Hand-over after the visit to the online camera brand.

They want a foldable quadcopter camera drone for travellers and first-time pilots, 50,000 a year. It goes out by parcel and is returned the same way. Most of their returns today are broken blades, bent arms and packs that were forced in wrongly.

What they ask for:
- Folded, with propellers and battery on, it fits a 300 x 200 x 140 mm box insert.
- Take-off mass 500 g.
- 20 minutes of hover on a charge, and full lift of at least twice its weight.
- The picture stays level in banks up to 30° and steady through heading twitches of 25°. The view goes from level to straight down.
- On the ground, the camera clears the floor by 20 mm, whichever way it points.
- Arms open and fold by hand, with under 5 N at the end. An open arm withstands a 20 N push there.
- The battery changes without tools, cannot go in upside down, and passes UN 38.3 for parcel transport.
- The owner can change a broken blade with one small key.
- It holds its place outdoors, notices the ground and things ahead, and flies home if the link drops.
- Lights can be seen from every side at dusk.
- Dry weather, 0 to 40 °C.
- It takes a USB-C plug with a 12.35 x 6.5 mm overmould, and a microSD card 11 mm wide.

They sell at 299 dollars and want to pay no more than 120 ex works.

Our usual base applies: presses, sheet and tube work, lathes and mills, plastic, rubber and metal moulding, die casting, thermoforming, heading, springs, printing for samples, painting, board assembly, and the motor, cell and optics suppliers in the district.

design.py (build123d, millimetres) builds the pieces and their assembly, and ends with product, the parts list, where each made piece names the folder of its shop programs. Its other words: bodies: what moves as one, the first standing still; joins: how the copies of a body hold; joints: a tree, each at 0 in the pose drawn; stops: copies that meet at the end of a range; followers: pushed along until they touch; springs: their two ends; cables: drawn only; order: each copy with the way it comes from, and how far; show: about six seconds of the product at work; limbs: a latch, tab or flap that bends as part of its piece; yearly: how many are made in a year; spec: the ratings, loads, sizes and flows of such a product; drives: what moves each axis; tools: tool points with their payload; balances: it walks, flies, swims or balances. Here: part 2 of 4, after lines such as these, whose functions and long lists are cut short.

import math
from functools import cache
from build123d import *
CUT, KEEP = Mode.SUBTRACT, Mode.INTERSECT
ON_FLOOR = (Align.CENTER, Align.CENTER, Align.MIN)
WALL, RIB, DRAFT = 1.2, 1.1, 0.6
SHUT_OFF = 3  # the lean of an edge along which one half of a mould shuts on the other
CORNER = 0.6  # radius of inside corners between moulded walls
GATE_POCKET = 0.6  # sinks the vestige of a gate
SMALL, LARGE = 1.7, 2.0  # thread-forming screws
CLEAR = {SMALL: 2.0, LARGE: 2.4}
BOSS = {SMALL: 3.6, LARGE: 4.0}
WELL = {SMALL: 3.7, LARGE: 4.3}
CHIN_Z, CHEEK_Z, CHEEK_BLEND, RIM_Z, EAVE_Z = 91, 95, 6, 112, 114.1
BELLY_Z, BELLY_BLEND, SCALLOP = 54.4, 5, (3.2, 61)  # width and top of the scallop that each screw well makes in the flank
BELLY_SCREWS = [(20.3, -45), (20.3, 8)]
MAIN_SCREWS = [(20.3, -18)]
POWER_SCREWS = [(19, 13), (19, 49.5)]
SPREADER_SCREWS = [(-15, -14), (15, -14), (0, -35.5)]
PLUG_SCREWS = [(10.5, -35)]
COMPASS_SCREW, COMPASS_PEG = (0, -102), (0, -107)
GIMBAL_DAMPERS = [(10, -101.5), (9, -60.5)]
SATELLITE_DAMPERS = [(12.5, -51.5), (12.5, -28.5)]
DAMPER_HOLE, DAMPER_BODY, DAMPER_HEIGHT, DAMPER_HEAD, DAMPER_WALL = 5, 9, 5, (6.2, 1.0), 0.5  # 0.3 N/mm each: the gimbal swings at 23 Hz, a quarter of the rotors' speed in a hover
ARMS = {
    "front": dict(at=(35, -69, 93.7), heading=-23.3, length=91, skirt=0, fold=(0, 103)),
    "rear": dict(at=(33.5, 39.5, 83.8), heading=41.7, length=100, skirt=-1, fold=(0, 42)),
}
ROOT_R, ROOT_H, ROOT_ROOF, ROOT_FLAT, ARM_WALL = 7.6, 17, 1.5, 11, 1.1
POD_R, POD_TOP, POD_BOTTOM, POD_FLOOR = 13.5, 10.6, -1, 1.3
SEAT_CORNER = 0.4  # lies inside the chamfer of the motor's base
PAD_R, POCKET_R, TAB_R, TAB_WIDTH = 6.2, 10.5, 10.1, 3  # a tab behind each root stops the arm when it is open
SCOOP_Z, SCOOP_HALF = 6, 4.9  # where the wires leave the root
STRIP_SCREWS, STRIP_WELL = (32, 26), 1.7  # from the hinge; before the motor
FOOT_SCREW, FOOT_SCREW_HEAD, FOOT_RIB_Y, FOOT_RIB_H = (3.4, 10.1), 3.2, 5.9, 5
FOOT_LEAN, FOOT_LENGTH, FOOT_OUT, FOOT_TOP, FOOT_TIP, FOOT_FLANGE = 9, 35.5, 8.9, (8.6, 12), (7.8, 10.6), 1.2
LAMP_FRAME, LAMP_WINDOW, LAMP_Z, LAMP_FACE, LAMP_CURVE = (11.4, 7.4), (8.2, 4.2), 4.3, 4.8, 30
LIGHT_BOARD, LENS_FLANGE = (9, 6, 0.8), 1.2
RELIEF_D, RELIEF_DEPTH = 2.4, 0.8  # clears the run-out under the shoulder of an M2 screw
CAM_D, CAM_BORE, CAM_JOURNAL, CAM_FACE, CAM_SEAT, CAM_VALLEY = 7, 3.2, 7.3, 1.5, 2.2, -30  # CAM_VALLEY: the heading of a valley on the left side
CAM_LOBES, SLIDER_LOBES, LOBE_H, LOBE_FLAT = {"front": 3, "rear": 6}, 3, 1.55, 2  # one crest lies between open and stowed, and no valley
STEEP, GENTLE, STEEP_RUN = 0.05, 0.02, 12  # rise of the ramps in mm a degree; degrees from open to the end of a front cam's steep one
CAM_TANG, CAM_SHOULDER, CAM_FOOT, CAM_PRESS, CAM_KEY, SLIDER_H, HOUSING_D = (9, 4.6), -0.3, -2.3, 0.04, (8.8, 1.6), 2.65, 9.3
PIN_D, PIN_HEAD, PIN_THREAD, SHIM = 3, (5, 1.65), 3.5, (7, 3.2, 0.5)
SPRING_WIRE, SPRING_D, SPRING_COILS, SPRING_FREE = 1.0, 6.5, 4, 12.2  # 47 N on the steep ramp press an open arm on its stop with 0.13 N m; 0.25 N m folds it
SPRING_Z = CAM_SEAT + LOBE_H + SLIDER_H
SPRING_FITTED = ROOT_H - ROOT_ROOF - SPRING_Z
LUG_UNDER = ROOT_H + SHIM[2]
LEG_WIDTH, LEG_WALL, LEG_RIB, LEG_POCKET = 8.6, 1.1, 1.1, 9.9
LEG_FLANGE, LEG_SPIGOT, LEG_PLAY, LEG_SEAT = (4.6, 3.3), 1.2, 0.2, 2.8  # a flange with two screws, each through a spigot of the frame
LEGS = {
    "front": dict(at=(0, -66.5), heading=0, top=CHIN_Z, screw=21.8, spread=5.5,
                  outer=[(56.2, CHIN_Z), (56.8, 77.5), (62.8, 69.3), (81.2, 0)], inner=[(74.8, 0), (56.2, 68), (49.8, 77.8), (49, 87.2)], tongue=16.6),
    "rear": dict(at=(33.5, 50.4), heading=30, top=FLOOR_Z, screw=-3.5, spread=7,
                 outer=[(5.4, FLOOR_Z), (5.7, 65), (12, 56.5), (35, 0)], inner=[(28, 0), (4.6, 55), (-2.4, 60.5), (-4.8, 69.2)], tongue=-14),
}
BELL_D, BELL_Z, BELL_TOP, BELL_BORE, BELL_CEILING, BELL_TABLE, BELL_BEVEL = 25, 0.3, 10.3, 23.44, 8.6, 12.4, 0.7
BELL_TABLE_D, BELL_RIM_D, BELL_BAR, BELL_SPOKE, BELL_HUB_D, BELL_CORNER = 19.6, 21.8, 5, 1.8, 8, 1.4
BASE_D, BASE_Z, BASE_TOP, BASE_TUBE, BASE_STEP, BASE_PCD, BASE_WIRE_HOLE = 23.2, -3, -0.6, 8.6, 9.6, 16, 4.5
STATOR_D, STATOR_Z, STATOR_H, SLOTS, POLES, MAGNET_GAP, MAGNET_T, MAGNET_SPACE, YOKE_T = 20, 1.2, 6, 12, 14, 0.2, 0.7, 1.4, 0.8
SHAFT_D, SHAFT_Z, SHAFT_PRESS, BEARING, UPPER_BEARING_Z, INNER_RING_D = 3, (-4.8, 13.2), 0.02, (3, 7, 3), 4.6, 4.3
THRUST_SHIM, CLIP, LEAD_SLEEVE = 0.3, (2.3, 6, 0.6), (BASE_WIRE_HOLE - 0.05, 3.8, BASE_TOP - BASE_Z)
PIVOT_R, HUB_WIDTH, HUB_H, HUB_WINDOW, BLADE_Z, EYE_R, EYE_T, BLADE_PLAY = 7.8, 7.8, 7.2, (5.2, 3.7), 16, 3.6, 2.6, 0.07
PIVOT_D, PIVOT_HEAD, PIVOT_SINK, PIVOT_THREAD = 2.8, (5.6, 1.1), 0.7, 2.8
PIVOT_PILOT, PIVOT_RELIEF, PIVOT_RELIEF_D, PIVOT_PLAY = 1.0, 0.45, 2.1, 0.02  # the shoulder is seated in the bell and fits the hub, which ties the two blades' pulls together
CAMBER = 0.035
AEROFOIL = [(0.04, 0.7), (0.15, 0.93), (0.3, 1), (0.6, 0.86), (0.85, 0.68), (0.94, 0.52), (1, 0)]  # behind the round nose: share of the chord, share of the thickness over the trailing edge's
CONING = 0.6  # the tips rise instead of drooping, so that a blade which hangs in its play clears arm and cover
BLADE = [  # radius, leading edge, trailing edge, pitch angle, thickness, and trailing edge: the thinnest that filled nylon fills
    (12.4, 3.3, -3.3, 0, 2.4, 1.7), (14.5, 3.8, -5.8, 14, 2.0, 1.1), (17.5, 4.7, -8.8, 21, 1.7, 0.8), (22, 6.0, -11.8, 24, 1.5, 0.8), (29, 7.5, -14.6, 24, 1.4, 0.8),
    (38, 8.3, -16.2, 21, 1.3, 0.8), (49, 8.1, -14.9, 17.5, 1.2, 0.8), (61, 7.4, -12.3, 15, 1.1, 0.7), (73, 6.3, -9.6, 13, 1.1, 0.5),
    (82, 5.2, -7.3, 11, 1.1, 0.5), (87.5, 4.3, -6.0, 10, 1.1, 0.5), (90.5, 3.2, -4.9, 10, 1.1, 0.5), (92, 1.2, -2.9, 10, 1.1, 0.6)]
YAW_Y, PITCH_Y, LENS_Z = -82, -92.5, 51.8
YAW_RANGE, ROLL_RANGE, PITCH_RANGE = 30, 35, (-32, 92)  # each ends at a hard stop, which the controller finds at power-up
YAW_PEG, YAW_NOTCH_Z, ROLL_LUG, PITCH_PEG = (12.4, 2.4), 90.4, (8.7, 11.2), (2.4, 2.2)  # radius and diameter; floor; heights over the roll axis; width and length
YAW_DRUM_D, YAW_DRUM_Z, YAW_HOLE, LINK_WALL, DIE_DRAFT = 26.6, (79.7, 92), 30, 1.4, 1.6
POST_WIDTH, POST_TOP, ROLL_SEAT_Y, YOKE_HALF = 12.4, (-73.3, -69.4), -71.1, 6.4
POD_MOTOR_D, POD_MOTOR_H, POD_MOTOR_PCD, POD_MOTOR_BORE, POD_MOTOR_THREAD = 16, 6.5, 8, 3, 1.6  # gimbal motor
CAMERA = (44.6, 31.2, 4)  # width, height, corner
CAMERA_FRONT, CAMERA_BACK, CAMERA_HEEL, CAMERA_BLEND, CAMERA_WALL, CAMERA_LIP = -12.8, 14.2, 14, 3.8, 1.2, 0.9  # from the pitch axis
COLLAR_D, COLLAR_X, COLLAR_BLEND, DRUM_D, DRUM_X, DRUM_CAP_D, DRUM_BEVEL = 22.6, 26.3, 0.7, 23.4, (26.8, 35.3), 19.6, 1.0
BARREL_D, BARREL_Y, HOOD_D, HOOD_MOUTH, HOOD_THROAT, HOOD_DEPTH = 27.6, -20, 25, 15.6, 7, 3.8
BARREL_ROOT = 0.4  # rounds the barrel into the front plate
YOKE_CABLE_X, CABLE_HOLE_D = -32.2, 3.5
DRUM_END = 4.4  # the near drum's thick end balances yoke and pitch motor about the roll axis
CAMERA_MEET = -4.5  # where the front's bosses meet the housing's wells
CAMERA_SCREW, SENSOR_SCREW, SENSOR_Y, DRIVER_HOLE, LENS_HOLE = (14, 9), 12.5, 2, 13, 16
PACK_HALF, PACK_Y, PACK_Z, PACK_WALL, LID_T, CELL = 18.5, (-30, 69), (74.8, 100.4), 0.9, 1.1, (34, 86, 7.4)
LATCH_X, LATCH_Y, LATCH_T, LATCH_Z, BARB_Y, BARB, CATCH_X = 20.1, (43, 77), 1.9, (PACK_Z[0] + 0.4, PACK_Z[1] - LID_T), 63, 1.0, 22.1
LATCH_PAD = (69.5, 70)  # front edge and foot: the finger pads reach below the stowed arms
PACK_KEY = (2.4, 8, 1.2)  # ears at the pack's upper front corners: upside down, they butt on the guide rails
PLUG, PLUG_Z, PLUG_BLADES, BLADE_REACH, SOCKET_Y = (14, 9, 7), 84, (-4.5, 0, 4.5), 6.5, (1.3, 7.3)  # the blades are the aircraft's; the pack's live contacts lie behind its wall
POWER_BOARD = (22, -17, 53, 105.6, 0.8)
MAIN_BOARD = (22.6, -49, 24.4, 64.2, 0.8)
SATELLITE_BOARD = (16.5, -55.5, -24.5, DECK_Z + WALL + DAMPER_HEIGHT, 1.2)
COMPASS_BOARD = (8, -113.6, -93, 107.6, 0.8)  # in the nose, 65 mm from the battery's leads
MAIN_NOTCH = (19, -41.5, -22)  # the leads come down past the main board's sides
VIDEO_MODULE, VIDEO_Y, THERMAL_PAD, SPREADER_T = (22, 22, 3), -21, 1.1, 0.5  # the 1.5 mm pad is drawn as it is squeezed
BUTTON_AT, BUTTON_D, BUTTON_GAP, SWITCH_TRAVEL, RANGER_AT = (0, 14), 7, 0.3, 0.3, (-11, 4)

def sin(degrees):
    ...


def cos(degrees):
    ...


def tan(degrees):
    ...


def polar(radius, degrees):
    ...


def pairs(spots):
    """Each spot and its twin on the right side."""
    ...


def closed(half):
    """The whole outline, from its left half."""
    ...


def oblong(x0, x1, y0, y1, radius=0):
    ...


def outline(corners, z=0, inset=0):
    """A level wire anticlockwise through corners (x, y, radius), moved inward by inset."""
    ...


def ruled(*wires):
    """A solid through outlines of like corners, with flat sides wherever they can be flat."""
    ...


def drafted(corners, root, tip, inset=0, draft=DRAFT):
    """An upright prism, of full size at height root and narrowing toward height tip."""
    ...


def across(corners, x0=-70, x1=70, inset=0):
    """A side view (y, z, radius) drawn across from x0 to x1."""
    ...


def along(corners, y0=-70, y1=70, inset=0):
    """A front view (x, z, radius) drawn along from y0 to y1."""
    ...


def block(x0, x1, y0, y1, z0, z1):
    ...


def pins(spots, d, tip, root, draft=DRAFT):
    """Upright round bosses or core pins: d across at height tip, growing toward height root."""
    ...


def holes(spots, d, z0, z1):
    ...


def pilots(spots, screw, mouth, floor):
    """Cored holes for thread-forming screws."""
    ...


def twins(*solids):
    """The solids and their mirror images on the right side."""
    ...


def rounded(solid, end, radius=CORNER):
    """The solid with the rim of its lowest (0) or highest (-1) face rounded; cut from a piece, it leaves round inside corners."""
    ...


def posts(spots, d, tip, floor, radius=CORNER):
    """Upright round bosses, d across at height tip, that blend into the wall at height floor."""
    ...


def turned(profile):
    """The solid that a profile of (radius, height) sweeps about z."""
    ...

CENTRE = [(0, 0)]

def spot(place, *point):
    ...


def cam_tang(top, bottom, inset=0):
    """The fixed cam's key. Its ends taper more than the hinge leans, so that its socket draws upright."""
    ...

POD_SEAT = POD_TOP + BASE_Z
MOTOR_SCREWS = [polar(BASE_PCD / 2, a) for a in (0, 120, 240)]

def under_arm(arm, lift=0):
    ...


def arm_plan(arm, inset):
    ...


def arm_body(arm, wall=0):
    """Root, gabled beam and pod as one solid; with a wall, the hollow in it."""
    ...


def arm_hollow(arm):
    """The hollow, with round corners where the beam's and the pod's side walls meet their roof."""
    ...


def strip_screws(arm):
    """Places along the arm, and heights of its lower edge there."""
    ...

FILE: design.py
def scoop():
    """Where the wires leave the root."""
    return drafted(oblong(-12, -3, -SCOOP_HALF, SCOOP_HALF, 1), ROOT_H + 1, SCOOP_Z, draft=SHUT_OFF).cut(*holes(CENTRE, HOUSING_D + 0.5, 0, ROOT_H + 2))


def lamp_notch(arm):
    length, half = ARMS[arm]["length"], LAMP_FRAME[0] / 2 + 0.05
    return drafted(oblong(length + 10.2, length + 20, -half, half), POD_SEAT - POD_FLOOR, POD_BOTTOM - 1, draft=-SHUT_OFF)


def make_arm(arm):
    length = ARMS[arm]["length"]
    motor, ceiling = [(length, 0)], POD_SEAT - POD_FLOOR
    foot_screws = [(length + FOOT_SCREW[0], side * FOOT_SCREW[1]) for side in (1, -1)]
    with BuildPart() as shell:
        add(arm_body(arm))
        add([arm_hollow(arm), under_arm(arm)], mode=CUT)
        # Cam housing, stop tab with the web that backs it, and screw bosses
        add(posts(CENTRE, HOUSING_D, 0, ROOT_H - ROOT_ROOF, ARM_WALL / 2))
        half = TAB_WIDTH / 2
        add([drafted(oblong(-TAB_R, 0.5 - ROOT_R, -half, half), ARMS[arm]["skirt"], SCOOP_Z), drafted(oblong(0.7 - ROOT_R, -4, -half, half), 0, SCOOP_Z, draft=-DRAFT)])
        add([pins([(s, 0)], BOSS[SMALL], z + STRIP_WELL + ARM_WALL, 20)[0] & arm_body(arm, ARM_WALL / 2) for s, z in strip_screws(arm)])
        add(pins(foot_screws, BOSS[SMALL] + 0.6, POD_BOTTOM, ceiling + 0.5))
        cuts = [scoop(), *pins(CENTRE, CAM_D + 0.05, ROOT_H - ROOT_ROOF, -1), *holes(CENTRE, PIN_D + 0.08, 10, ROOT_H + 1)]
        cuts += [drafted(oblong(-CAM_KEY[1] / 2 - 0.02, CAM_KEY[1] / 2 + 0.02, -5.3, 5.3), SPRING_Z + LOBE_H, -1, draft=-DRAFT)]
        cuts += [pilots([(s, 0)], SMALL, z + 2.5, z + 9.5)[0] for s, z in strip_screws(arm)] + pilots(foot_screws, SMALL, POD_BOTTOM, POD_BOTTOM + 6)
        add(cuts, mode=CUT)
        # Motor seat: three M2 screws on a 16 mm circle, a way for the shaft's clip and one for the wires
        add(rounded(pins(motor, BASE_D + 0.2, POD_SEAT, POD_TOP + 1)[0], 0, SEAT_CORNER), mode=CUT)
        through = holes(motor, CLIP[1] + 1.6, ceiling - 1, POD_SEAT + 1) + holes([(length - BASE_PCD / 2, 0)], BASE_WIRE_HOLE + 0.3, ceiling - 1, POD_SEAT + 1)
        through += holes([(length + x, y) for x, y in MOTOR_SCREWS], 2.3, ceiling - 0.2, POD_SEAT + 1)
        add(through + [lamp_notch(arm)], mode=CUT)
    return shell.part


def make_front_arm():
    return make_arm("front")


def make_rear_arm():
    return make_arm("rear")


def make_arm_cover(arm):
    """The strip that closes the beam from below. Its fork takes the push of a fold stop from the arm's wall to the cam housing."""
    length, step = ARMS[arm]["length"], -ARMS[arm]["skirt"]
    band = lambda lift, start, end: under_arm(arm, lift + ARM_WALL).cut(under_arm(arm, lift)) & block(start, end, -20, 20, -9, 9)
    with BuildPart() as strip:
        extrude(Pos(0, 0, POD_BOTTOM - 1) * arm_plan(arm, ARM_WALL + 0.15), 6)
        add(band(0, ROOT_R + 2, length - POD_R - 1.3).fuse(band(step, -2.5, ROOT_R + 6)), mode=KEEP)
        add(holes(CENTRE, HOUSING_D + 0.2, -2, 3), mode=CUT)
        for s, z in strip_screws(arm):
            add(pins([(s, 0)], WELL[SMALL] + 2, z + STRIP_WELL + ARM_WALL, z + 0.5))
            add(pins([(s, 0)], WELL[SMALL], z + STRIP_WELL, z - 1) + holes([(s, 0)], CLEAR[SMALL], z, z + 5), mode=CUT)
    return strip.part


def make_front_arm_cover():
    return make_arm_cover("front")


def make_rear_arm_cover():
    return make_arm_cover("rear")


FOOT_IN_POD = Pos(FOOT_OUT, 0, POD_BOTTOM) * Rot(0, FOOT_LEAN, 0)  # the foot's z runs up its own leaning axis
POD_IN_FOOT = FOOT_IN_POD.inverse()
LAMP_BACK = LAMP_FACE - 1.5


def foot_screws():
    return [spot(POD_IN_FOOT, FOOT_SCREW[0], side * FOOT_SCREW[1], POD_BOTTOM - FOOT_FLANGE) for side in (1, -1)]


def make_foot():
    section = lambda size, z, inset: outline(oblong(-size[0] / 2, size[0] / 2, -size[1] / 2, size[1] / 2, 3), z, inset)
    below_pod = POD_IN_FOOT * block(-30, 30, -30, 30, -60, POD_BOTTOM - 0.3)
    half, height = LAMP_FRAME[0] / 2, LAMP_FRAME[1]
    frame = ((-1.5, LAMP_FACE - 0.7, 2.4), (0.8, LAMP_FACE, 0), (height, LAMP_FACE - 0.1, 0.1))  # height, face, narrowing
    with BuildPart() as foot:
        add(ruled(section(FOOT_TIP, -FOOT_LENGTH, 1.2), section(FOOT_TIP, 0.4 - FOOT_LENGTH, 0.35), section(FOOT_TIP, 1.4 - FOOT_LENGTH, 0), section(FOOT_TOP, 2, 0)) & below_pod)
        add(POD_IN_FOOT * turned([(0, POD_BOTTOM - FOOT_FLANGE), (POD_R - 1.0, POD_BOTTOM - FOOT_FLANGE), (POD_R - 0.3, POD_BOTTOM - 0.8), (POD_R - 0.05, POD_BOTTOM), (0, POD_BOTTOM)]))
        add(ruled(*(outline(oblong(LAMP_BACK - (height - z) * tan(DRAFT), out, way - half, half - way, 0.3), z) for z, out, way in frame)))
        add(ruled(section(FOOT_TIP, 1.2 - FOOT_LENGTH, ARM_WALL), section(FOOT_TOP, 3, ARM_WALL)), mode=CUT)
        add(lamp_window(), mode=CUT)
        # Ribs inside the pod carry a knock on the foot to its two sunk screws
        for y in (FOOT_RIB_Y, -FOOT_RIB_Y):
            root, crest = oblong(-9, 10.1, y - 0.6, y + 0.6), oblong(1, 8.4, y - 0.53, y + 0.53)
            add(POD_IN_FOOT * ruled(outline(root, POD_BOTTOM - 0.2), outline(crest, POD_BOTTOM + FOOT_RIB_H)))
        sinks = pins([(FOOT_SCREW[0], side * FOOT_SCREW[1]) for side in (1, -1)], SMALL, POD_BOTTOM - FOOT_FLANGE + (FOOT_SCREW_HEAD - SMALL) / 2, POD_BOTTOM - FOOT_FLANGE - 0.1, 45)
        add([POD_IN_FOOT * sink for sink in sinks], mode=CUT)
        for x, y, z in foot_screws():
            add(holes([(x + 0.15, y)], CLEAR[SMALL], z - 1, z + 3), mode=CUT)
    return foot.part


def lamp_window():
    return across(oblong(-LAMP_WINDOW[0] / 2, LAMP_WINDOW[0] / 2, LAMP_Z - LAMP_WINDOW[1] / 2, LAMP_Z + LAMP_WINDOW[1] / 2, 0.5), LAMP_BACK - 0.3, 9)


def make_light_lens():
    """z points out of the window; z = 0 bears on the back of the foot's frame."""
    (width, height), crest = LAMP_WINDOW, LAMP_FACE - LAMP_BACK + 0.25
    with BuildPart() as lens:
        with BuildSketch():
            RectangleRounded(width - 0.1, height - 0.1, 0.5)
        extrude(amount=crest)
        with Locations((0, 0, crest - LAMP_CURVE)):
            Sphere(LAMP_CURVE, rotation=(90, 0, 0), mode=KEEP)
        with BuildSketch():
            RectangleRounded(LIGHT_BOARD[0] + 0.6, LIGHT_BOARD[1], 0.5)
        extrude(amount=-LENS_FLANGE)
        with BuildSketch(Plane.XY.offset(-LENS_FLANGE)):
            RectangleRounded(width - 2.1, height - 1.9, 0.3)
        extrude(amount=1.3, mode=CUT)
    return lens.part


def make_light_board():
    with BuildPart() as board:
        Box(*LIGHT_BOARD, align=ON_FLOOR)
    return board.part


def make_antenna():
    with BuildPart() as strip:
        Box(0.6, 4.4, 27, align=ON_FLOOR)
    return strip.part


def leg_pockets(leg, reach=2):
    """The pockets in a leg's inner face, which keep its walls even."""
    size, half = LEGS[leg], LEG_WIDTH / 2 - LEG_WALL
    def at(edge, z):
        (x0, z0), (x1, z1) = next((a, b) for a, b in zip(edge, edge[1:]) if min(a[1], b[1]) <= z <= max(a[1], b[1]))
        return x0 + (x1 - x0) * (z - z0) / (z1 - z0)
    top = size["inner"][-1][1] - 1
    count = round((top - 2) / (LEG_POCKET + LEG_RIB))
    pitch, pockets = (top - 2 + LEG_RIB) / count, []
    for k in range(count):
        z0, z1 = 2 + k * pitch, 2 + (k + 1) * pitch - LEG_RIB
        heights = [z0 - 0.3] + [z for _, z in reversed(size["outer"]) if z0 + 1 < z < z1 - 1] + [z1 + 0.3]
        floor = [(at(size["outer"], z) - LEG_WALL * 1.2, z) for z in heights]
        mouth = min(at(size["inner"], z0), at(size["inner"], z1)) - reach
        depth = floor[0][0] - mouth
        shape = Plane.YZ.offset(mouth + depth + 1) * drafted(oblong(-half, half, z0, z1, 0.8), 0, -depth - 1, draft=-DRAFT)
        pocket = (shape & along([(mouth - 1, heights[0]), floor[0], *((x, z, 3) for x, z in floor[1:-1]), floor[-1], (mouth - 1, heights[-1])])).solid()
        pockets.append(pocket.fillet(LEG_WALL / 2, [edge for edge in pocket.edges() if edge.bounding_box().min.X > mouth + 0.1 and edge.bounding_box().size.Y < 2 * half]))
    return pockets


def leg_wells(leg, start=None):
    size = LEGS[leg]
    screws, seat = [(size["screw"], side * size["spread"]) for side in (1, -1)], size["top"] - LEG_SEAT
    return holes(screws, WELL[LARGE], seat - 2 if start is None else start, seat) + holes(screws, CLEAR[LARGE], seat - 1, size["top"] - LEG_SPIGOT)


def leg_recesses(leg, length=2):
    size = LEGS[leg]
    return pins([(size["screw"], side * size["spread"]) for side in (1, -1)], BOSS[LARGE] + LEG_PLAY, size["top"] - LEG_SPIGOT, size["top"] + length)


def make_leg(leg):
    size = LEGS[leg]
    top, under = size["top"], size["inner"][-1][1]
    side = [(size["tongue"], top, 0), (size["tongue"], under, 1), (*size["inner"][3], 1.5), (*size["inner"][2], 6), (*size["inner"][1], 4), (*size["inner"][0], 0.4),
            (*size["outer"][3], 0.4), (*size["outer"][2], 8), (*size["outer"][1], 3), (*size["outer"][0], 1.5)]
    with BuildPart() as part:
        add(Plane.XZ * ruled(*(outline(side, y, abs(y) * tan(DRAFT)) for y in (-LEG_WIDTH / 2, 0, LEG_WIDTH / 2))))
        (middle, end), reach = LEG_FLANGE, size["spread"] + LEG_FLANGE[1]
        half = [(middle, 0), (end + 0.1, reach, end), (-end - 0.1, reach, end), (-middle, 0)]
        plan = Pos(size["screw"], 0) * drafted(half + [(s, -y, r) for s, y, r in half[2:0:-1]], under - 1, top + 1, draft=0)
        add(Plane.XZ * ruled(*(outline(oblong(size["screw"] - 6, size["screw"] + 6, under, top), y, abs(y) * tan(DRAFT)) for y in (-reach - 1, 0, reach + 1))) & plan)
        add(leg_pockets(leg), mode=CUT)
        add([*leg_wells(leg), *leg_recesses(leg)], mode=CUT)
    return part.part


def make_front_leg():
    return make_leg("front")


def make_rear_leg():
    return make_leg("rear")


# Hinge unit


def cam_track(arm):
    """From a valley to the next crest: degrees, and the slider's lift over its height with the arm open. The valley lies beyond the stop, so the slider stays on the ramp."""
    lead, crest = (ARMS[arm]["heading"] - CAM_VALLEY) % 60, 180 / CAM_LOBES[arm] - LOBE_FLAT
    if arm == "rear":
        return [(0, -lead * STEEP), (crest, (crest - lead) * STEEP)]
    return [(0, -lead * STEEP), (lead + STEEP_RUN, STEEP_RUN * STEEP), (crest, STEEP_RUN * STEEP + (crest - lead - STEEP_RUN) * GENTLE)]


def lobes(flank, base, count, first):
    """Face-cam lobes that stand on height base. flank: (degrees from a lobe's middle, height), from its foot to its top."""
    blade = lambda angle, z: Rot(0, 0, angle) * (Plane.XZ * outline(oblong(1.2, 5, *sorted((base, z)))))
    ring = holes(CENTRE, CAM_D - 0.2, -1, 9)[0].cut(*holes(CENTRE, CAM_BORE + 0.4, -2, 10))
    lobe = Solid.make_loft([blade(-angle, z) for angle, z in flank] + [blade(angle, z) for angle, z in reversed(flank)], ruled=True) & ring
    return [Rot(0, 0, first + k * 360 / count) * lobe for k in range(count)]


def fixed_cam_of(arm):
    half = 180 / CAM_LOBES[arm]
    flank = [(half - max(angle, LOBE_FLAT / 2), CAM_SEAT + lift + STEEP * LOBE_FLAT / 2 * (angle == 0)) for angle, lift in cam_track(arm)]
    with BuildPart() as cam:
        add([*pins(CENTRE, CAM_JOURNAL - 0.03, CAM_FACE, CAM_SHOULDER, 0.5), cam_tang(CAM_SHOULDER, CAM_FOOT)])
        add(lobes(flank, CAM_FACE - 0.5, CAM_LOBES[arm], CAM_VALLEY + half))
        add(holes(CENTRE, 2, CAM_FOOT, CAM_FACE) + holes(CENTRE, RELIEF_D, CAM_FACE - RELIEF_DEPTH, CAM_FACE), mode=CUT)  # M2
    return cam.part


def make_fixed_cam():
    return fixed_cam_of("front")


def make_rear_fixed_cam():
    return fixed_cam_of("rear")


def make_sliding_cam():
    face = CAM_SEAT + LOBE_H
    with BuildPart() as cam:
        add(pins(CENTRE, CAM_D - 0.04, SPRING_Z, face, 0.5))
        with BuildSketch(Plane.XY.offset(face)):
            RectangleRounded(CAM_KEY[1], CAM_KEY[0], 0.3)
        extrude(amount=SLIDER_H - 0.4)
        add(lobes([(LOBE_H / STEEP + 2, face + 2 * STEEP), (LOBE_FLAT, CAM_SEAT + LOBE_FLAT * STEEP)], face + 0.5, SLIDER_LOBES, 0))
        add(holes(CENTRE, CAM_BORE, face, SPRING_Z), mode=CUT)
    return cam.part


def make_hinge_spring():
    with BuildPart() as spring:
        with BuildSketch():
            Circle(SPRING_D / 2)
            Circle(SPRING_D / 2 - SPRING_WIRE, mode=CUT)
        extrude(amount=SPRING_FITTED)
    return spring.part


PIN_SHOULDER, PIVOT_SHOULDER = LUG_UNDER - CAM_FACE, HUB_H - PIVOT_SINK + PIVOT_PILOT
SOCKET_AF, SOCKET_DEPTH, M2_PITCH, M2_BLANK = 1.5, 1.0, 0.4, 1.74


def shoulder_profile(head, d, shoulder, thread, tip=2):
    """(radius, height) of a shoulder screw with an M2 tip; z = 0 is under its head."""
    r, h, end, neck = head[0] / 2, head[1], -shoulder - thread, M2_BLANK / 2
    return [(0, end), (tip / 2 - 0.2, end), (tip / 2, end + 0.2), (tip / 2, -shoulder - M2_PITCH), (neck, -shoulder - M2_PITCH), (neck, -shoulder), (d / 2, -shoulder), (d / 2, 0), (r, 0), (r, h - 0.45), (r - 0.7, h), (0, h)]


def shoulder_screw(head, d, shoulder, thread):
    with BuildPart() as screw:
        add(turned(shoulder_profile(head, d, shoulder, thread)))
        with BuildSketch(Plane.XY.offset(head[1])):
            RegularPolygon(SOCKET_AF / 2, 6, major_radius=False)
        extrude(amount=-SOCKET_DEPTH, mode=CUT)
    return screw.part


def make_hinge_pin():
    return shoulder_screw(PIN_HEAD, PIN_D, PIN_SHOULDER, PIN_THREAD)


def ring(outside, bore, height):
    with BuildPart() as part:
        with BuildSketch():
            Circle(outside / 2)
            Circle(bore / 2, mode=CUT)
        extrude(amount=height)
    return part.part


# Rotor motor and propeller

BEARING_SEAT = BEARING[1] - 0.01
BASE_WAIST = 6.2
TUBE_TOP = UPPER_BEARING_Z + BEARING[2]


def make_motor_base():
    """Flange and bearing tube."""
    seat, tube = BEARING_SEAT / 2, BASE_TUBE / 2 - 0.02
    with BuildPart() as base:
        with BuildSketch(Plane.XZ):
            Polygon((seat + 0.2, BASE_Z), (BASE_D / 2 - 0.3, BASE_Z), (BASE_D / 2, BASE_Z + 0.3), (BASE_D / 2, BASE_TOP), (BASE_STEP / 2, BASE_TOP), (BASE_STEP / 2, STATOR_Z), (tube, STATOR_Z),
                    (tube, TUBE_TOP - 0.2), (tube - 0.2, TUBE_TOP), (seat + 0.2, TUBE_TOP), (seat, TUBE_TOP - 0.2), (seat, UPPER_BEARING_Z), (BASE_WAIST / 2, UPPER_BEARING_Z),
                    (BASE_WAIST / 2, BASE_Z + BEARING[2]), (seat, BASE_Z + BEARING[2]), (seat, BASE_Z + 0.2), align=None)
        revolve(axis=Axis.Z)
        with Locations((0, 0, BASE_TOP)), PolarLocations(BASE_PCD / 2, 3):
            Hole(1, BASE_TOP - BASE_Z)  # M2
        with Locations((0, 0, BASE_TOP)), PolarLocations(BASE_PCD / 2, 3, 60):
            Hole(BASE_WIRE_HOLE / 2, BASE_TOP - BASE_Z)
    return base.part


def make_stator_core():
    r = STATOR_D / 2
    with BuildPart() as core:
        with BuildSketch(Plane.XY.offset(STATOR_Z)):
            Circle(r)
            Circle(r - 0.7, mode=CUT)
            with PolarLocations(r, SLOTS, 180 / SLOTS):
                Rectangle(3, 1.2, mode=CUT)
            with PolarLocations(r - 2.8, SLOTS):
                Rectangle(4.8, 1.4)
            Circle(BASE_TUBE / 2 + 1)
            Circle(BASE_TUBE / 2, mode=CUT)
        extrude(amount=STATOR_H)
    return core.part


def make_winding():
    inner, outer, over = BASE_TUBE / 2 + 1.1, STATOR_D / 2 - 0.9, 0.95
    turn = lambda x, half: Plane.YZ * outline(oblong(-half, half, STATOR_Z - over, STATOR_Z + STATOR_H + over, 1.0), x)
    coil = ruled(turn(inner, 1.25), turn(outer, 2.0)).cut(block(0, 20, -0.72, 0.72, STATOR_Z - 0.02, STATOR_Z + STATOR_H + 0.02))
    with BuildPart() as winding:
        with PolarLocations(0, SLOTS):
            add(coil)
        add(Pos(0, 0, STATOR_Z - 0.7) * ring(2 * inner + 1, 2 * inner - 0.6, 0.5))  # jumpers from coil to coil
    return winding.part


def make_magnet_ring():
    inside, back = STATOR_D / 2 + MAGNET_GAP, STATOR_D / 2 + MAGNET_GAP + MAGNET_T
    with BuildPart() as magnets:
        with BuildSketch(Plane.XY.offset(STATOR_Z - 0.5)):
            Circle(back)
            with PolarLocations(back, POLES):
                Rectangle(4, MAGNET_SPACE, mode=CUT)
            add(Face(Wire.make_circle(back + YOKE_T), [Wire.make_circle(back)]))
            Circle(inside, mode=CUT)
        extrude(amount=BELL_CEILING - STATOR_Z + 0.5)
    return magnets.part


def bell_window():
    """One of the four openings between bar, spoke, hub and rim."""
    with BuildSketch() as window:
        Circle(BELL_RIM_D / 2)
        Circle(BELL_HUB_D / 2, mode=CUT)
        with Locations((BELL_SPOKE / 2, BELL_BAR / 2)):
            Rectangle(BELL_D, BELL_D, align=Align.MIN, mode=KEEP)
        fillet(window.vertices(), BELL_CORNER)
    return window.face()


def make_bell():
    r, bore = BELL_D / 2, (SHAFT_D - SHAFT_PRESS) / 2
    with BuildPart() as bell:
        with BuildSketch(Plane.XZ):
            Polygon((BELL_BORE / 2 + 0.2, BELL_Z), (r, BELL_Z), (r, BELL_TOP - BELL_BEVEL), (r - BELL_BEVEL, BELL_TOP), (BELL_RIM_D / 2, BELL_TOP), (BELL_TABLE_D / 2, BELL_TABLE), (bore, BELL_TABLE),
                    (bore, BELL_CEILING + 0.2), (bore + 0.2, BELL_CEILING), (BELL_BORE / 2, BELL_CEILING), (BELL_BORE / 2, BELL_Z + 0.2), align=None)
        revolve(axis=Axis.Z)
        with BuildSketch(Plane.XY.offset(BELL_CEILING)):
            add(bell_window())
            mirror(about=Plane.YZ)
            mirror(about=Plane.XZ)
        extrude(amount=BELL_TABLE - BELL_CEILING, mode=CUT)
        with Locations((0, 0, BELL_TABLE)), PolarLocations(PIVOT_R, 2):
            CounterBoreHole(1, PIVOT_RELIEF_D / 2, PIVOT_PILOT + PIVOT_RELIEF, BELL_TABLE - BELL_CEILING)  # M2
            Hole(PIVOT_D / 2, PIVOT_PILOT)
    return bell.part


CLIP_Z = BASE_Z - THRUST_SHIM - CLIP[2]


def make_motor_shaft():
    r, (low, high), groove = SHAFT_D / 2, SHAFT_Z, CLIP[0] / 2
    with BuildPart() as shaft:
        add(turned([(0, low), (r - 0.2, low), (r, low + 0.2), (r, CLIP_Z), (groove, CLIP_Z), (groove, CLIP_Z + CLIP[2] + 0.05), (r, CLIP_Z + CLIP[2] + 0.05), (r, high - 0.3), (r - 0.3, high), (0, high)]))
    return shaft.part


def make_clip():
    groove, outside, thickness = CLIP
    with BuildPart() as clip:
        with BuildSketch():
            Circle(outside / 2)
            Circle(groove / 2, mode=CUT)
            with Locations((outside / 2, 0)):
                Rectangle(outside, groove * 0.85, mode=CUT)
        extrude(amount=thickness)
    return clip.part


def hub_openings(y0, y1):
    """The window and the two blade slots, widening from y0 to y1."""
    middle, slot = BLADE_Z - BELL_TABLE, EYE_T / 2 + BLADE_PLAY
    shapes = [oblong(-HUB_WINDOW[0] / 2, HUB_WINDOW[0] / 2, middle - 0.2 - HUB_WINDOW[1] / 2, middle - 0.2 + HUB_WINDOW[1] / 2, 0.3)]
    shapes += [oblong(x0, x1, middle - slot, middle + slot, 0.2) for x0, x1 in ((PIVOT_R - EYE_R - 0.25, 14), (-14, EYE_R + 0.25 - PIVOT_R))]
    return [Plane.XZ * drafted(shape, -y0, -y1, draft=-DRAFT) for shape in shapes]


def make_propeller_hub():
    with BuildPart() as hub:
        with BuildSketch():
            SlotCenterToCenter(2 * PIVOT_R, HUB_WIDTH)
        extrude(amount=HUB_H, taper=DRAFT)
        fillet(hub.edges().group_by(Axis.Z)[-1], 0.6)
        add(hub_openings(0, 5) + hub_openings(0, -5), mode=CUT)
        with Locations((0, 0, HUB_H)), PolarLocations(PIVOT_R, 2):
            CounterBoreHole(PIVOT_D / 2, PIVOT_HEAD[0] / 2 + 0.05, PIVOT_SINK)
        add(holes(CENTRE, SHAFT_D + 0.1, -1, BLADE_Z - BELL_TABLE), mode=CUT)  # pilot on the motor shaft
    return hub.part


def blade_lines(hand):
    """For each section: trailing edge, middle and leading edge of its mean line, and its two thicknesses. The pivot is the origin."""
    lines = []
    for radius, lead, trail, pitch, thickness, edge in BLADE:
        x = radius - PIVOT_R
        camber = CAMBER * (lead - trail) * min(pitch / 10, 1)
        chord = ((trail, 0), ((lead + trail) / 2, camber + 0.01), (lead, 0))
        lines.append(([Vector(x, hand * y, y * tan(pitch) + lift + (radius - BLADE[0][0]) * tan(CONING)) for y, lift in chord], thickness, edge))
    return lines


def aerofoil(trail, middle, lead, thickness, edge):
    """A section about its mean line: a round nose, and two faces that run out to the trailing edge."""
    mean = Edge.make_three_point_arc(lead, middle, trail)
    faces = [[mean @ share + Vector(0, 0, side * (edge + (thickness - edge) * full) / 2) for share, full in AEROFOIL] for side in (1, -1)]
    shares = [share for share, _ in AEROFOIL]
    upper, lower = (Edge.make_spline(points, parameters=shares) for points in faces)
    return Wire([upper, Edge.make_line(faces[0][-1], faces[1][-1]), lower, Edge.make_three_point_arc(faces[1][0], lead, faces[0][0])])

def make_blade(hand):
    sections = [aerofoil(*line, thickness, edge) for line, thickness, edge in blade_lines(hand)]
    with BuildPart() as blade:
        with BuildSketch():
            Circle(EYE_R)
            Rectangle(BLADE[0][0] - PIVOT_R, 2 * EYE_R - 0.3, align=(Align.MIN, Align.CENTER))
            Circle(PIVOT_D / 2 + BLADE_PLAY, mode=CUT)
            with Locations((GATE_POCKET - EYE_R, 0)):  # a flat keeps the gate's vestige off the hub
                Rectangle(EYE_R, 2 * EYE_R, align=(Align.MAX, Align.CENTER), mode=CUT)
        extrude(amount=EYE_T / 2, both=True)
        add(Solid.make_loft(sections))
    return blade.part


def make_anticlockwise_blade():
    return make_blade(1)


def make_clockwise_blade():
    return make_blade(-1)


def make_pivot_screw():
    return shoulder_screw(PIVOT_HEAD, PIVOT_D - PIVOT_PLAY, PIVOT_SHOULDER, PIVOT_THREAD)


# Gimbal and camera

MOTOR_HOLES = [polar(POD_MOTOR_PCD / 2, a) for a in (90, 210, 330)]
YAW_FLOOR = YAW_DRUM_Z[0] + LINK_WALL
PLATE_Z = CHIN_Z + WALL + DAMPER_HEIGHT
ROLL_BACK_Y = ROLL_SEAT_Y + POD_MOTOR_H
PITCH_SEAT_X = -CAMERA[0] / 2 - POD_MOTOR_H
SUNK_HEAD, SUNK_GRIP, WAFER_HEAD, M1_6_CLEAR = 3.0, 1.35, 4, 1.8  # the grip leaves one diameter of an M1.6 x 3 screw in the motor
# Each motor's own frame: z = 0 on its stator's back, z toward its rotor's face.
YAW_MOTOR = Plane((0, YAW_Y, YAW_FLOOR + POD_MOTOR_H), x_dir=(1, 0, 0), z_dir=(0, 0, -1)).location
ROLL_MOTOR = Plane((0, ROLL_BACK_Y, LENS_Z), x_dir=(-1, 0, 0), z_dir=(0, -1, 0)).location
PITCH_MOTOR = Plane((PITCH_SEAT_X, PITCH_Y, LENS_Z), x_dir=(0, 1, 0), z_dir=(1, 0, 0)).location
CAMERA_PLACE = Pos(0, PITCH_Y, LENS_Z)


def motor_holes(motor, face, way, thickness, sunk):
    """Three M1.6 holes and the cable's hole through the link that lies on a motor's face."""
    far = face + way * thickness
    cuts = holes(MOTOR_HOLES, M1_6_CLEAR, face - way * 0.3, far + way * 0.8) + holes(CENTRE, CABLE_HOLE_D, face - way * 0.3, far + way * 0.8)
    if sunk:
        cuts += pins(MOTOR_HOLES, M1_6_CLEAR, face + way * (SUNK_GRIP - (SUNK_HEAD - M1_6_CLEAR) / 2), far + way * 0.3, 45)
    return [motor * cut for cut in cuts]


def make_gimbal_stator():
    """Base, wound teeth and hollow axle of a bought gimbal motor."""
    r, base = POD_MOTOR_D / 2, 1.8
    with BuildPart() as stator:
        add(turned([(POD_MOTOR_BORE / 2, 0), (r - 0.3, 0), (r, 0.3), (r, base), (2.6, base), (2.6, 4.5), (2, 4.5), (2, POD_MOTOR_H - 0.2), (POD_MOTOR_BORE / 2, POD_MOTOR_H - 0.2)]))
        with Locations((0, 0, base + 0.3)), PolarLocations(4.3, 9):
            Box(3.9, 1.7, 2.3, align=ON_FLOOR)
        add(holes(MOTOR_HOLES, POD_MOTOR_THREAD, 0, base), mode=CUT)
    return stator.part


def make_gimbal_rotor():
    r, top = POD_MOTOR_D / 2, POD_MOTOR_H
    with BuildPart() as rotor:
        add(turned([(6.5, 2), (r, 2), (r, top - 0.3), (r - 0.3, top), (2.03, top), (2.03, 4.55), (2.6, 4.55), (2.6, top - 1.8), (6.5, top - 1.8)]))
        add(holes(MOTOR_HOLES, POD_MOTOR_THREAD, top - 1.8, top), mode=CUT)
    return rotor.part


def make_damper():
    """A thin hollow ball of 30 Shore A silicone with a groove at each end; z = 0 is the lower shoulder."""
    (head, cap), neck, r, wall, middle = DAMPER_HEAD, DAMPER_HOLE / 2, DAMPER_BODY / 2, DAMPER_WALL, DAMPER_HEIGHT / 2
    bore, shoulder = neck - wall, neck + 0.5
    outside = [(bore, -WALL - cap), (head / 2 - 0.4, -WALL - cap), (head / 2, -WALL - 0.4), (head / 2, -WALL), (neck, -WALL), (neck, 0), (shoulder, 0), (shoulder, 0.7, 0.4), (r, 1.1, 1.3)]
    inside = [(r - wall, 1.1 + wall * 0.8, 1.3 - wall), (bore, 0.95, 0.6)]
    flipped = lambda corners: [(x, 2 * middle - z, *rest) for x, z, *rest in reversed(corners)]
    with BuildPart() as damper:
        add(turned(outside + flipped(outside) + flipped(inside) + inside))
    return damper.part


def make_gimbal_plate():
    """Hangs the yaw motor from the four dampers."""
    (x0, y0), (x1, y1) = GIMBAL_DAMPERS
    rim, seat, axis = DAMPER_HOLE / 2 + 1.7, YAW_FLOOR + POD_MOTOR_H, [(0, YAW_Y)]
    plan = [(4, y0 + 3, 1.5), (4, y0 - rim, 1.5), (x0 + rim, y0 - rim, 4), (x0 + rim, YAW_Y + 8, 5), (x1 + rim, y1 + rim, 4), (3.6, y1 + rim, 1.5), (3.6, y1 - 3, 1.5)]
    with BuildPart() as plate:
        add(drafted(closed(plan), PLATE_Z, PLATE_Z + WALL, draft=0))
        add(pins(axis, POD_MOTOR_D, seat, PLATE_Z + 0.5, 1) + pins([(0, YAW_Y + YAW_PEG[0])], YAW_PEG[1], YAW_NOTCH_Z + 0.4, PLATE_Z + 0.5))  # the peg stops the yaw
        add(pins(axis, POD_MOTOR_D - 2 * WALL, seat + WALL, PLATE_Z + 2, 1) + holes(pairs(GIMBAL_DAMPERS), DAMPER_HOLE, PLATE_Z - 1, PLATE_Z + 2), mode=CUT)
        add(motor_holes(YAW_MOTOR, 0, -1, WALL, False), mode=CUT)
    return plate.part


ROLL_PLATE, YOKE_PLATE = 1.75, 1.7


def yaw_post():
    """The post's side view (y, z): down from the drum, round the roll motor, and on as its seat."""
    low, knee, back = LENS_Z - 7, LENS_Z + POD_MOTOR_D / 2 + 1.2, ROLL_BACK_Y + ROLL_PLATE
    return [(POST_TOP[0], YAW_DRUM_Z[0] + 0.8), (POST_TOP[0] + 0.6, knee + 9, 5), (ROLL_BACK_Y, knee, 2), (ROLL_BACK_Y, low), (back - 7 * tan(DIE_DRAFT), low),
            (back + (knee - LENS_Z) * tan(DIE_DRAFT), knee), (POST_TOP[1] + 1.2, knee + 9, 4), (POST_TOP[1] - 0.8, YAW_DRUM_Z[0] + 0.8)]


def stop_gap(start, end, half, inner, outer):
    """The outline of a notch, in which a peg of that half width swings from one angle to the other."""
    corner = lambda radius, side, angle: spot(Rot(0, 0, angle), radius, side * half, 0)[:2]
    middle = (start + end) / 2
    return [corner(inner, -1, start), corner(outer, -1, start), polar(outer * 1.6, middle), corner(outer, 1, end), corner(inner, 1, end)]


def yoke_half(x):
    """Half the height of the yoke's arm, which has draft along x."""
    return YOKE_HALF - x * tan(DIE_DRAFT / 2)


def roll_stop():
    """The lug over the roll motor, which the yoke's upper edge meets at either end of the roll."""
    reach, tip = ROLL_LUG[0] * sin(ROLL_RANGE) + 1, ROLL_SEAT_Y - 1.2
    left, right = ((ROLL_LUG[0] * cos(ROLL_RANGE) - yoke_half(side * reach)) / sin(ROLL_RANGE) for side in (1, -1))
    return Plane.XZ * drafted(oblong(-right, left, *(LENS_Z + z for z in ROLL_LUG)), -tip, -ROLL_BACK_Y - 0.3, draft=-DIE_DRAFT)


def yaw_arm_casting():
    z0, z1 = YAW_DRUM_Z
    r, lean, half = YAW_DRUM_D / 2, (z1 - z0) * tan(DIE_DRAFT), POST_WIDTH / 2
    narrow = half - (z0 - LENS_Z + 7) * tan(DIE_DRAFT / 2)
    with BuildPart() as casting:
        add(Pos(0, YAW_Y) * turned([(0, z0), (r, z0, 0.9), (r - lean, z1), (r - lean - 1.1, z1), (r - 2.2 * lean - 1.1, YAW_FLOOR, 0.9), (0, YAW_FLOOR)]))
        add(across(yaw_post()) & along([(narrow, LENS_Z - 6.4, 4), (half, z0 + 1), (-half, z0 + 1), (-narrow, LENS_Z - 6.4, 4)], -90, -50))
        add(roll_stop())
        add(Pos(0, YAW_Y) * drafted(stop_gap(90 - YAW_RANGE, 90 + YAW_RANGE, YAW_PEG[1] / 2 + 0.01, r - 4, r + 2), YAW_NOTCH_Z, z1 + 1, draft=-DIE_DRAFT), mode=CUT)
    return casting.part


def make_yaw_arm():
    with BuildPart() as arm:
        add(yaw_arm_casting())
        add(motor_holes(YAW_MOTOR, POD_MOTOR_H, 1, LINK_WALL, True) + motor_holes(ROLL_MOTOR, 0, -1, ROLL_PLATE, True), mode=CUT)
    return arm.part


FAR_DRUM = Plane((0, PITCH_Y, LENS_Z), x_dir=(0, 1, 0), z_dir=(-1, 0, 0)).location  # z runs outward along the pitch axis
CAP_T = WALL


def yoke_casting():
    """The far drum, and the one-sided arm that runs from it behind the camera."""
    r, (x0, x1), web = DRUM_D / 2, DRUM_X, -PITCH_SEAT_X
    lean, cap = (x1 - x0) * tan(DIE_DRAFT), DRUM_CAP_D / 2 + 0.05
    front = lambda x: ROLL_SEAT_Y - YOKE_PLATE + x * tan(DIE_DRAFT)
    plan = [(-x0 - 2.6, PITCH_Y + r - 1.6), (-x0, PITCH_Y + r - 1.6), (-x0, front(-x0) - 3.4, 1.5), (-x0 + 3.6, front(-x0 + 3.6), 1.5), (8, front(8)), (8, ROLL_SEAT_Y), (-x0 + 2.4, ROLL_SEAT_Y, 3), (-x0 - 2.6, ROLL_SEAT_Y - 5, 3)]
    high, low, (peg, reach) = yoke_half(-x0), yoke_half(7.5), PITCH_PEG
    side = [(7.5, LENS_Z - low, 3), (7.5, LENS_Z + low, 0.8), (-x0, LENS_Z + high), (-x0 - 3, LENS_Z + high - 0.2), (-x0 - 3, LENS_Z - high + 0.2), (-x0, LENS_Z - high)]
    drum = turned([(0, web), (r - 1.75, web, 0.8), (r - 1.5, x0), (r, x0), (r - lean, x1 - DRUM_BEVEL), (r - lean - DRUM_BEVEL, x1), (cap + 0.05, x1), (cap, x1 - CAP_T),
                   (cap - 0.5, x1 - CAP_T), (cap - 0.8, web + LINK_WALL, 0.8), (0, web + LINK_WALL)])
    with BuildPart() as casting:
        add(drafted(plan, 40, 70, draft=0) & along(side, -100, -60))
        add(FAR_DRUM * holes(CENTRE, DRUM_D - 2.4, x0 - 1, x1)[0], mode=CUT)
        add(FAR_DRUM * drum)
        add(FAR_DRUM * drafted(oblong(r - 1.4, r + 1, -peg / 2, peg / 2), x0 + 0.5, x0 - reach, draft=DIE_DRAFT))  # runs in a notch of the camera's collar and stops the pitch
    return casting.part


def make_yoke():
    with BuildPart() as yoke:
        add(yoke_casting())
        add(motor_holes(ROLL_MOTOR, POD_MOTOR_H, 1, YOKE_PLATE, True) + motor_holes(PITCH_MOTOR, 0, -1, LINK_WALL, False), mode=CUT)
        add(Pos(YOKE_CABLE_X, PITCH_Y, LENS_Z) * Rot(-90, 0, 0) * holes(CENTRE, CABLE_HOLE_D, DRUM_CAP_D / 2 - 2, DRUM_D / 2 + 0.5)[0], mode=CUT)
    return yoke.part


def make_drum_cap():
    with BuildPart() as cap:
        Cylinder(DRUM_CAP_D / 2, CAP_T, align=ON_FLOOR)
        chamfer(cap.edges().sort_by(Axis.Z)[-1], 0.2)
    return cap.part


def make_side_drum():
    """The near drum, about z along the pitch axis: it closes the driver's way to the pitch motor's screws."""
    r, (x0, x1), spigot, start = DRUM_D / 2, DRUM_X, COLLAR_D / 2 - 1.25, CAMERA[0] / 2
    lean, groove = (x1 - x0) * tan(DIE_DRAFT), DRUM_CAP_D / 2
    with BuildPart() as drum:
        add(turned([(spigot - 1.3, start), (spigot - CORNER, start), (spigot - 0.1, start + CORNER), (spigot, x0), (r, x0), (r - lean, x1 - DRUM_BEVEL), (r - lean - DRUM_BEVEL, x1), (groove + 0.2, x1), (groove, x1 - 0.3), (groove - 0.2, x1),
                    (0, x1), (0, x1 - DRUM_END), (spigot - 1.6, x1 - DRUM_END, 1)]))
    return drum.part


def camera_box(inset=0):
    """About the crossing of lens and pitch axis. The blended back lets it tilt up past the yoke, and roll under the yaw drum."""
    (width, height, corner), front, back = CAMERA, CAMERA_FRONT - inset, CAMERA_BACK - inset
    lean = (back - front) * tan(DRAFT)
    rim = lambda y, more: Plane.XZ * outline(oblong(-width / 2 + more * bool(inset), width / 2 - more * bool(inset), -height / 2 + more, height / 2 - more, corner), -y, inset)
    box = ruled(rim(front, 0), rim(back, lean))
    box = box.fillet(CAMERA_BLEND - inset, box.faces().sort_by(Axis.Y)[-1].edges())
    heel = across([(front - 5, -height / 2 - 0.5), (CAMERA_BACK + 0.2, -height / 2 - 0.5, CAMERA_HEEL), (CAMERA_BACK + 0.2, height), (front - 5, height)], inset=inset)
    return box & heel


LEFT_SIDE = Plane.YZ.location  # z runs along +x


def make_camera_housing():
    wall, half, bore = CAMERA_WALL, CAMERA[0] / 2, COLLAR_D / 2 - 1.22
    screws, back = pairs([CAMERA_SCREW]), Plane.XZ.location  # z runs forward
    with BuildPart() as housing:
        add(camera_box())
        fillet(housing.faces().sort_by(Axis.Y)[0].edges(), CAMERA_LIP)
        collar = LEFT_SIDE * turned([(bore - CORNER - 0.05, half - 0.5), (COLLAR_D / 2 + COLLAR_BLEND + 0.55, half - 0.5), (COLLAR_D / 2 + 0.05, half + COLLAR_BLEND, 1.5), (COLLAR_D / 2, COLLAR_X),
                                     (bore + 0.05, COLLAR_X), (bore, half, CORNER), (bore - CORNER - 0.05, half)])
        add(twins(collar))
        add(across(stop_gap(-PITCH_RANGE[1], -PITCH_RANGE[0], PITCH_PEG[0] / 2 - 0.02, 8, 15), -COLLAR_X - 1, PITCH_PEG[1] + 0.3 - DRUM_X[0]), mode=CUT)
        add(camera_box(wall), mode=CUT)
        # Screw wells, the pitch motor's holes and the driver's way
        add([back * pin for pin in pins(screws, WELL[SMALL] + 2, -CAMERA_MEET, 0.5 - CAMERA_BACK)])
        add([back * pin for pin in pins(screws, WELL[SMALL], -CAMERA_MEET - WALL, -CAMERA_BACK - 1) + holes(screws, CLEAR[SMALL], -CAMERA_MEET - 2, 1 - CAMERA_MEET)], mode=CUT)
        add([CAMERA_PLACE.inverse() * cut for cut in motor_holes(PITCH_MOTOR, POD_MOTOR_H, 1, wall, False)] + [LEFT_SIDE * holes(CENTRE, DRIVER_HOLE, half - 3, half + 1)[0]], mode=CUT)
    return housing.part


FACE_Z = -CAMERA_FRONT - 0.15


def make_camera_front():
    """z runs forward along the lens axis from the pitch axis, y up."""
    (width, height, corner), gap = CAMERA, CAMERA_WALL + 0.15
    r, mouth = BARREL_D / 2, -BARREL_Y
    with BuildPart() as front:
        with BuildSketch(Plane.XY.offset(FACE_Z - WALL)):
            RectangleRounded(width - 2 * gap, height - 2 * gap, corner - gap)
        extrude(amount=WALL)
        add(turned([(HOOD_D / 2 - 0.06, FACE_Z - 0.5), (r, FACE_Z - 0.5), (r - 0.1, mouth - 0.5), (r - 0.6, mouth), (HOOD_D / 2 + 0.08, mouth)]))
        fillet([edge for edge in front.edges().filter_by_position(Axis.Z, FACE_Z - 0.01, FACE_Z + 0.01) if edge.is_closed], BARREL_ROOT)
        add(posts(pairs([CAMERA_SCREW]), BOSS[SMALL], -CAMERA_MEET, FACE_Z - WALL) + posts(pairs([(SENSOR_SCREW, 0)]), BOSS[SMALL], -SENSOR_Y, FACE_Z - WALL))
        add(pilots(pairs([CAMERA_SCREW]), SMALL, -CAMERA_MEET, 6 - CAMERA_MEET) + pilots(pairs([(SENSOR_SCREW, 0)]), SMALL, -SENSOR_Y, 6 - SENSOR_Y), mode=CUT)
        Cylinder(LENS_HOLE / 2, 40, mode=CUT)
    return front.part


def make_lens_hood():
    """The black ring with its stepped funnel, in the front's frame."""
    r, face, mouth, throat = HOOD_D / 2 - 0.03, -BARREL_Y - 0.1, HOOD_MOUTH / 2, HOOD_THROAT / 2
    low, step = face - HOOD_DEPTH, (HOOD_MOUTH + HOOD_THROAT) / 4
    with BuildPart() as hood:
        add(turned([(mouth, face), (mouth - 0.1, face - 1), (step, face - 1.9), (step - 0.3, face - 2.5), (throat, low + 1.1), (throat, low), (step + 0.7, low), (mouth + 1.0, face - 2.1),
                    (mouth + 1.2, face - WALL), (r - 1.15, face - WALL), (r - 1.05, FACE_Z), (r - 0.08 - BARREL_ROOT, FACE_Z), (r - 0.08, FACE_Z + BARREL_ROOT), (r + 0.05, face)][::-1]))
    return hood.part


LENS_FRONT, LENS_THREAD = -BARREL_Y - HOOD_DEPTH - 0.3, (2, 11.5)


def make_lens():
    """The barrel of an M12 x 0.5 wide-angle lens, in the front's frame."""
    bore = HOOD_THROAT / 2 - 0.3
    with BuildPart() as lens:
        add(turned([(bore, LENS_THREAD[0]), (6, LENS_THREAD[0]), (6, LENS_THREAD[1]), (7, LENS_THREAD[1]), (7, LENS_FRONT), (bore, LENS_FRONT)]))
    return lens.part


def make_lens_glass():
    """The stack of elements that fills the barrel, from the rear element to the domed front one."""
    r, rear, dome = HOOD_THROAT / 2 - 0.32, LENS_THREAD[0] + 1, 0.9
    with BuildPart() as glass:
        with BuildSketch(Plane.XZ):
            with BuildLine():
                TangentArc((0, rear), (r, rear + dome), tangent=(1, 0))
                Line((r, rear + dome), (r, LENS_FRONT))
                TangentArc((0, LENS_FRONT + dome), (r, LENS_FRONT), tangent=(1, 0))
                Line((0, rear), (0, LENS_FRONT + dome))
            make_face()
        revolve(axis=Axis.Z)
    return glass.part


def make_sensor_module():
    """Image sensor, gimbal gyro and M12 holder on their board, in the front's frame."""
    with BuildPart() as module:
        with BuildSketch(Plane.XY.offset(-SENSOR_Y)):
            RectangleRounded(2 * SENSOR_SCREW + 5, 12.6, 4.5)
            with Locations(*pairs([(SENSOR_SCREW, 0)])):
                Circle(CLEAR[SMALL] / 2, mode=CUT)
        extrude(amount=-1)
        add(turned([(0, -SENSOR_Y), (6.2, -SENSOR_Y), (7.2, 0), (7.2, 9), (6, 9), (6, 0.5), (0, 0.5)]))
        with Locations((0, 0, -SENSOR_Y - 1.6)):
            Box(7, 4, 1.2)
    return module.part


# Battery and electronics

LID_Z = PACK_Z[1] - LID_T
PACK_PLAN = oblong(-PACK_HALF, PACK_HALF, *PACK_Y, 1.5)


def blade_slits(start):
    return [along(oblong(x - 0.7, x + 0.7, PLUG_Z - 2.6, PLUG_Z + 2.6, 0.4), start, PACK_Y[0] + 2) for x in PLUG_BLADES]


def make_battery_case():
    floor, (y0, y1), outer, (pad_y, pad_z), (ear, ear_length, ear_t) = PACK_Z[0] + PACK_WALL, LATCH_Y, LATCH_X + LATCH_T, LATCH_PAD, PACK_KEY
    front, wall = PACK_Y[0], PACK_HALF - 0.7
    latch = [(wall, y0 - 5), (outer, y0 - 1.5, 1), (outer, BARB_Y - 4.5), (outer + BARB, BARB_Y - 0.6), (outer + BARB, BARB_Y), (outer, BARB_Y), (outer, pad_y - 1), (outer + 0.5, pad_y - 0.4), (outer + 0.5, y1, 0.6),
             (LATCH_X + 0.7, y1, 0.6), (LATCH_X + 0.7, pad_y), (LATCH_X, BARB_Y), (LATCH_X, y0 + 0.6, 0.6), (wall, y0 + 0.6)]
    before_pad = across([(y0 - 9, pad_z - 1), (pad_y + 0.5, pad_z - 1), (pad_y, LATCH_Z[0]), (y0 - 9, LATCH_Z[0])])
    key = drafted([(wall, front + 1.5), (PACK_HALF + ear, front + 3, 0.5), (PACK_HALF + ear, front + ear_length, 0.5), (wall, front + ear_length + 2)], LID_Z, LID_Z - ear_t)
    back, root, blend = front + SOCKET_Y[1] + 1.2, PACK_HALF - PACK_WALL - 0.02, 0.65
    backing = [(PLUG[0] / 2, back), (root, back, blend), (root, back - 1), (wall + 0.1, back - 1), (wall + 0.1, back + PACK_WALL + 1), (root, back + PACK_WALL + 1),
               (root, back + PACK_WALL, blend), (PLUG[0] / 2, back + PACK_WALL)]
    with BuildPart() as case:
        add(drafted(PACK_PLAN, LID_Z, PACK_Z[0]))
        add(across([(front - 1, PACK_Z[0] - 1), (front + 1.9, PACK_Z[0] - 1), (front - 1, PACK_Z[0] + 1.9)]), mode=CUT)  # lead-in under the nose
        add(twins(drafted(latch, LATCH_Z[1], pad_z).cut(before_pad), key))
        add(rounded(drafted(oblong(-PACK_HALF, PACK_HALF, *PACK_Y, 1.8), LID_Z + 1, floor, PACK_WALL), 0, PACK_WALL / 2), mode=CUT)
        add(twins(drafted(backing, PLUG_Z + 9, floor - 0.5, draft=-DRAFT)))  # these walls back the protection board and its socket
        add(blade_slits(front - 1), mode=CUT)
    return case.part


def make_battery_lid():
    with BuildPart() as lid:
        add(drafted(PACK_PLAN, LID_Z, PACK_Z[1], draft=3))
        add(drafted(oblong(-PACK_HALF, PACK_HALF, PACK_Y[0], PACK_Y[0] + 6, 1.5), LID_Z + 0.5, LID_Z - 1, PACK_WALL + 0.1).cut(block(-PACK_HALF + 2.4, PACK_HALF - 2.4, PACK_Y[0] + 2.4, 0, 0, 120)))  # locating lip
    return lid.part


CELL_Y = PACK_Y[1] - PACK_WALL - 0.5 - CELL[1] / 2


def make_cell():
    with BuildPart() as cell:
        Box(*CELL, align=ON_FLOOR)
        fillet(cell.edges().filter_by(Axis.Y), 1.5)
    return cell.part


def make_protection_board():
    """Stands across the case behind the socket; y = 0 is the case's front face."""
    y = SOCKET_Y[1]
    with BuildPart() as board:
        add([block(-16.8, 16.8, y, y + 1, PACK_Z[0] + PACK_WALL, LID_Z - 2), block(-15, -8.5, y - 1.6, y, 80, 92), block(8.5, 15, y - 1.2, y, 80, 88)])
    return board.part


def make_battery_plug():
    """The aircraft's half, with the blades; y = 0 is the case's front face."""
    width, depth, height = PLUG
    ear, y = PLUG_SCREWS[0][0], PLUG_SCREWS[0][1] - PACK_Y[0]
    with BuildPart() as plug:
        add([block(-width / 2, width / 2, -depth, -0.4, -height / 2, height / 2), block(-ear - 2.5, ear + 2.5, y - 2.5, y + 2.5, -1, 0.2)])
        add([block(x - 0.4, x + 0.4, -0.4, BLADE_REACH, -2, 2) for x in PLUG_BLADES])
        add(holes(pairs([(ear, y)]), CLEAR[SMALL], -2, 2), mode=CUT)
    return plug.part


def make_battery_socket():
    """The pack's half, with its contacts sunk in slots; y = 0 is the case's front face."""
    width, _, height = PLUG
    with BuildPart() as socket:
        add(block(-width / 2, width / 2, *SOCKET_Y, -height / 2, height / 2))
        add([block(x - 0.42, x + 0.42, 0, BLADE_REACH + 0.3, -2.2, 2.2) for x in PLUG_BLADES], mode=CUT)
    return socket.part


def circuit_board(size, screws, hole, notches=()):
    half, front, back, _, thickness = size
    with BuildPart() as board:
        with BuildSketch():
            with Locations((0, (front + back) / 2)):
                RectangleRounded(2 * half, back - front, 2)
            with Locations(*screws):
                Circle(hole / 2, mode=CUT)
            for notch in notches:
                add(Face(outline(notch)), mode=CUT)
        extrude(amount=thickness)
    return board.part


def make_power_board():
    return circuit_board(POWER_BOARD, pairs(POWER_SCREWS), CLEAR[SMALL])


def make_main_board():
    x, y0, y1 = MAIN_NOTCH
    return circuit_board(MAIN_BOARD, pairs(BELLY_SCREWS + MAIN_SCREWS), CLEAR[SMALL], [oblong(x, 30, y0, y1, 1), oblong(-30, -x, y0, y1, 1)])


def make_satellite_board():
    return circuit_board(SATELLITE_BOARD, pairs(SATELLITE_DAMPERS), DAMPER_HOLE)


def make_compass_board():
    return circuit_board(COMPASS_BOARD, [COMPASS_SCREW, COMPASS_PEG], CLEAR[SMALL])


SPREADER_PLAN = closed([(4, -39.3, 3), (19, -31, 3), (19, -4, 3)])
PATCH, PATCH_Y, RANGER, ANTENNA_X = (18, 18, 4), -42, (4.9, 2.5, 1.6), 2.5


def slab(size, radius):
    with BuildPart() as part:
        with BuildSketch():
            RectangleRounded(size[0], size[1], radius)
        extrude(amount=size[2])
    return part.part


def make_heat_spreader():
    with BuildPart() as plate:
        add(drafted(SPREADER_PLAN, 0, SPREADER_T, draft=0))
        add(holes(SPREADER_SCREWS, CLEAR[SMALL], -1, 2), mode=CUT)
    return plate.part


SWITCH = (6, 6, 2.4, 0.9)  # body, and the plunger beyond it
BUTTON_SEAT, BUTTON_TOP = BELLY_Z + WALL + 1.4, MAIN_BOARD[3] - SWITCH[2] - SWITCH[3] - BUTTON_GAP


def make_button():
    r, seat = BUTTON_D / 2, BUTTON_SEAT
    with BuildPart() as button:
        add(turned([(0, BELLY_Z), (r - 0.3, BELLY_Z), (r, BELLY_Z + 0.3), (r, seat), (r + 1, seat), (r + 1, seat + 1), (r - 1.1, seat + 1), (r - 1.15, BELLY_Z + 1.3), (1.15, BELLY_Z + 1.3), (1.1, BUTTON_TOP), (0, BUTTON_TOP)]))
    return button.part


def make_switch_body():
    with BuildPart() as body:
        Box(*SWITCH[:3], align=ON_FLOOR)
        add(holes(CENTRE, 3.1, 0, 1 + SWITCH_TRAVEL), mode=CUT)
    return body.part
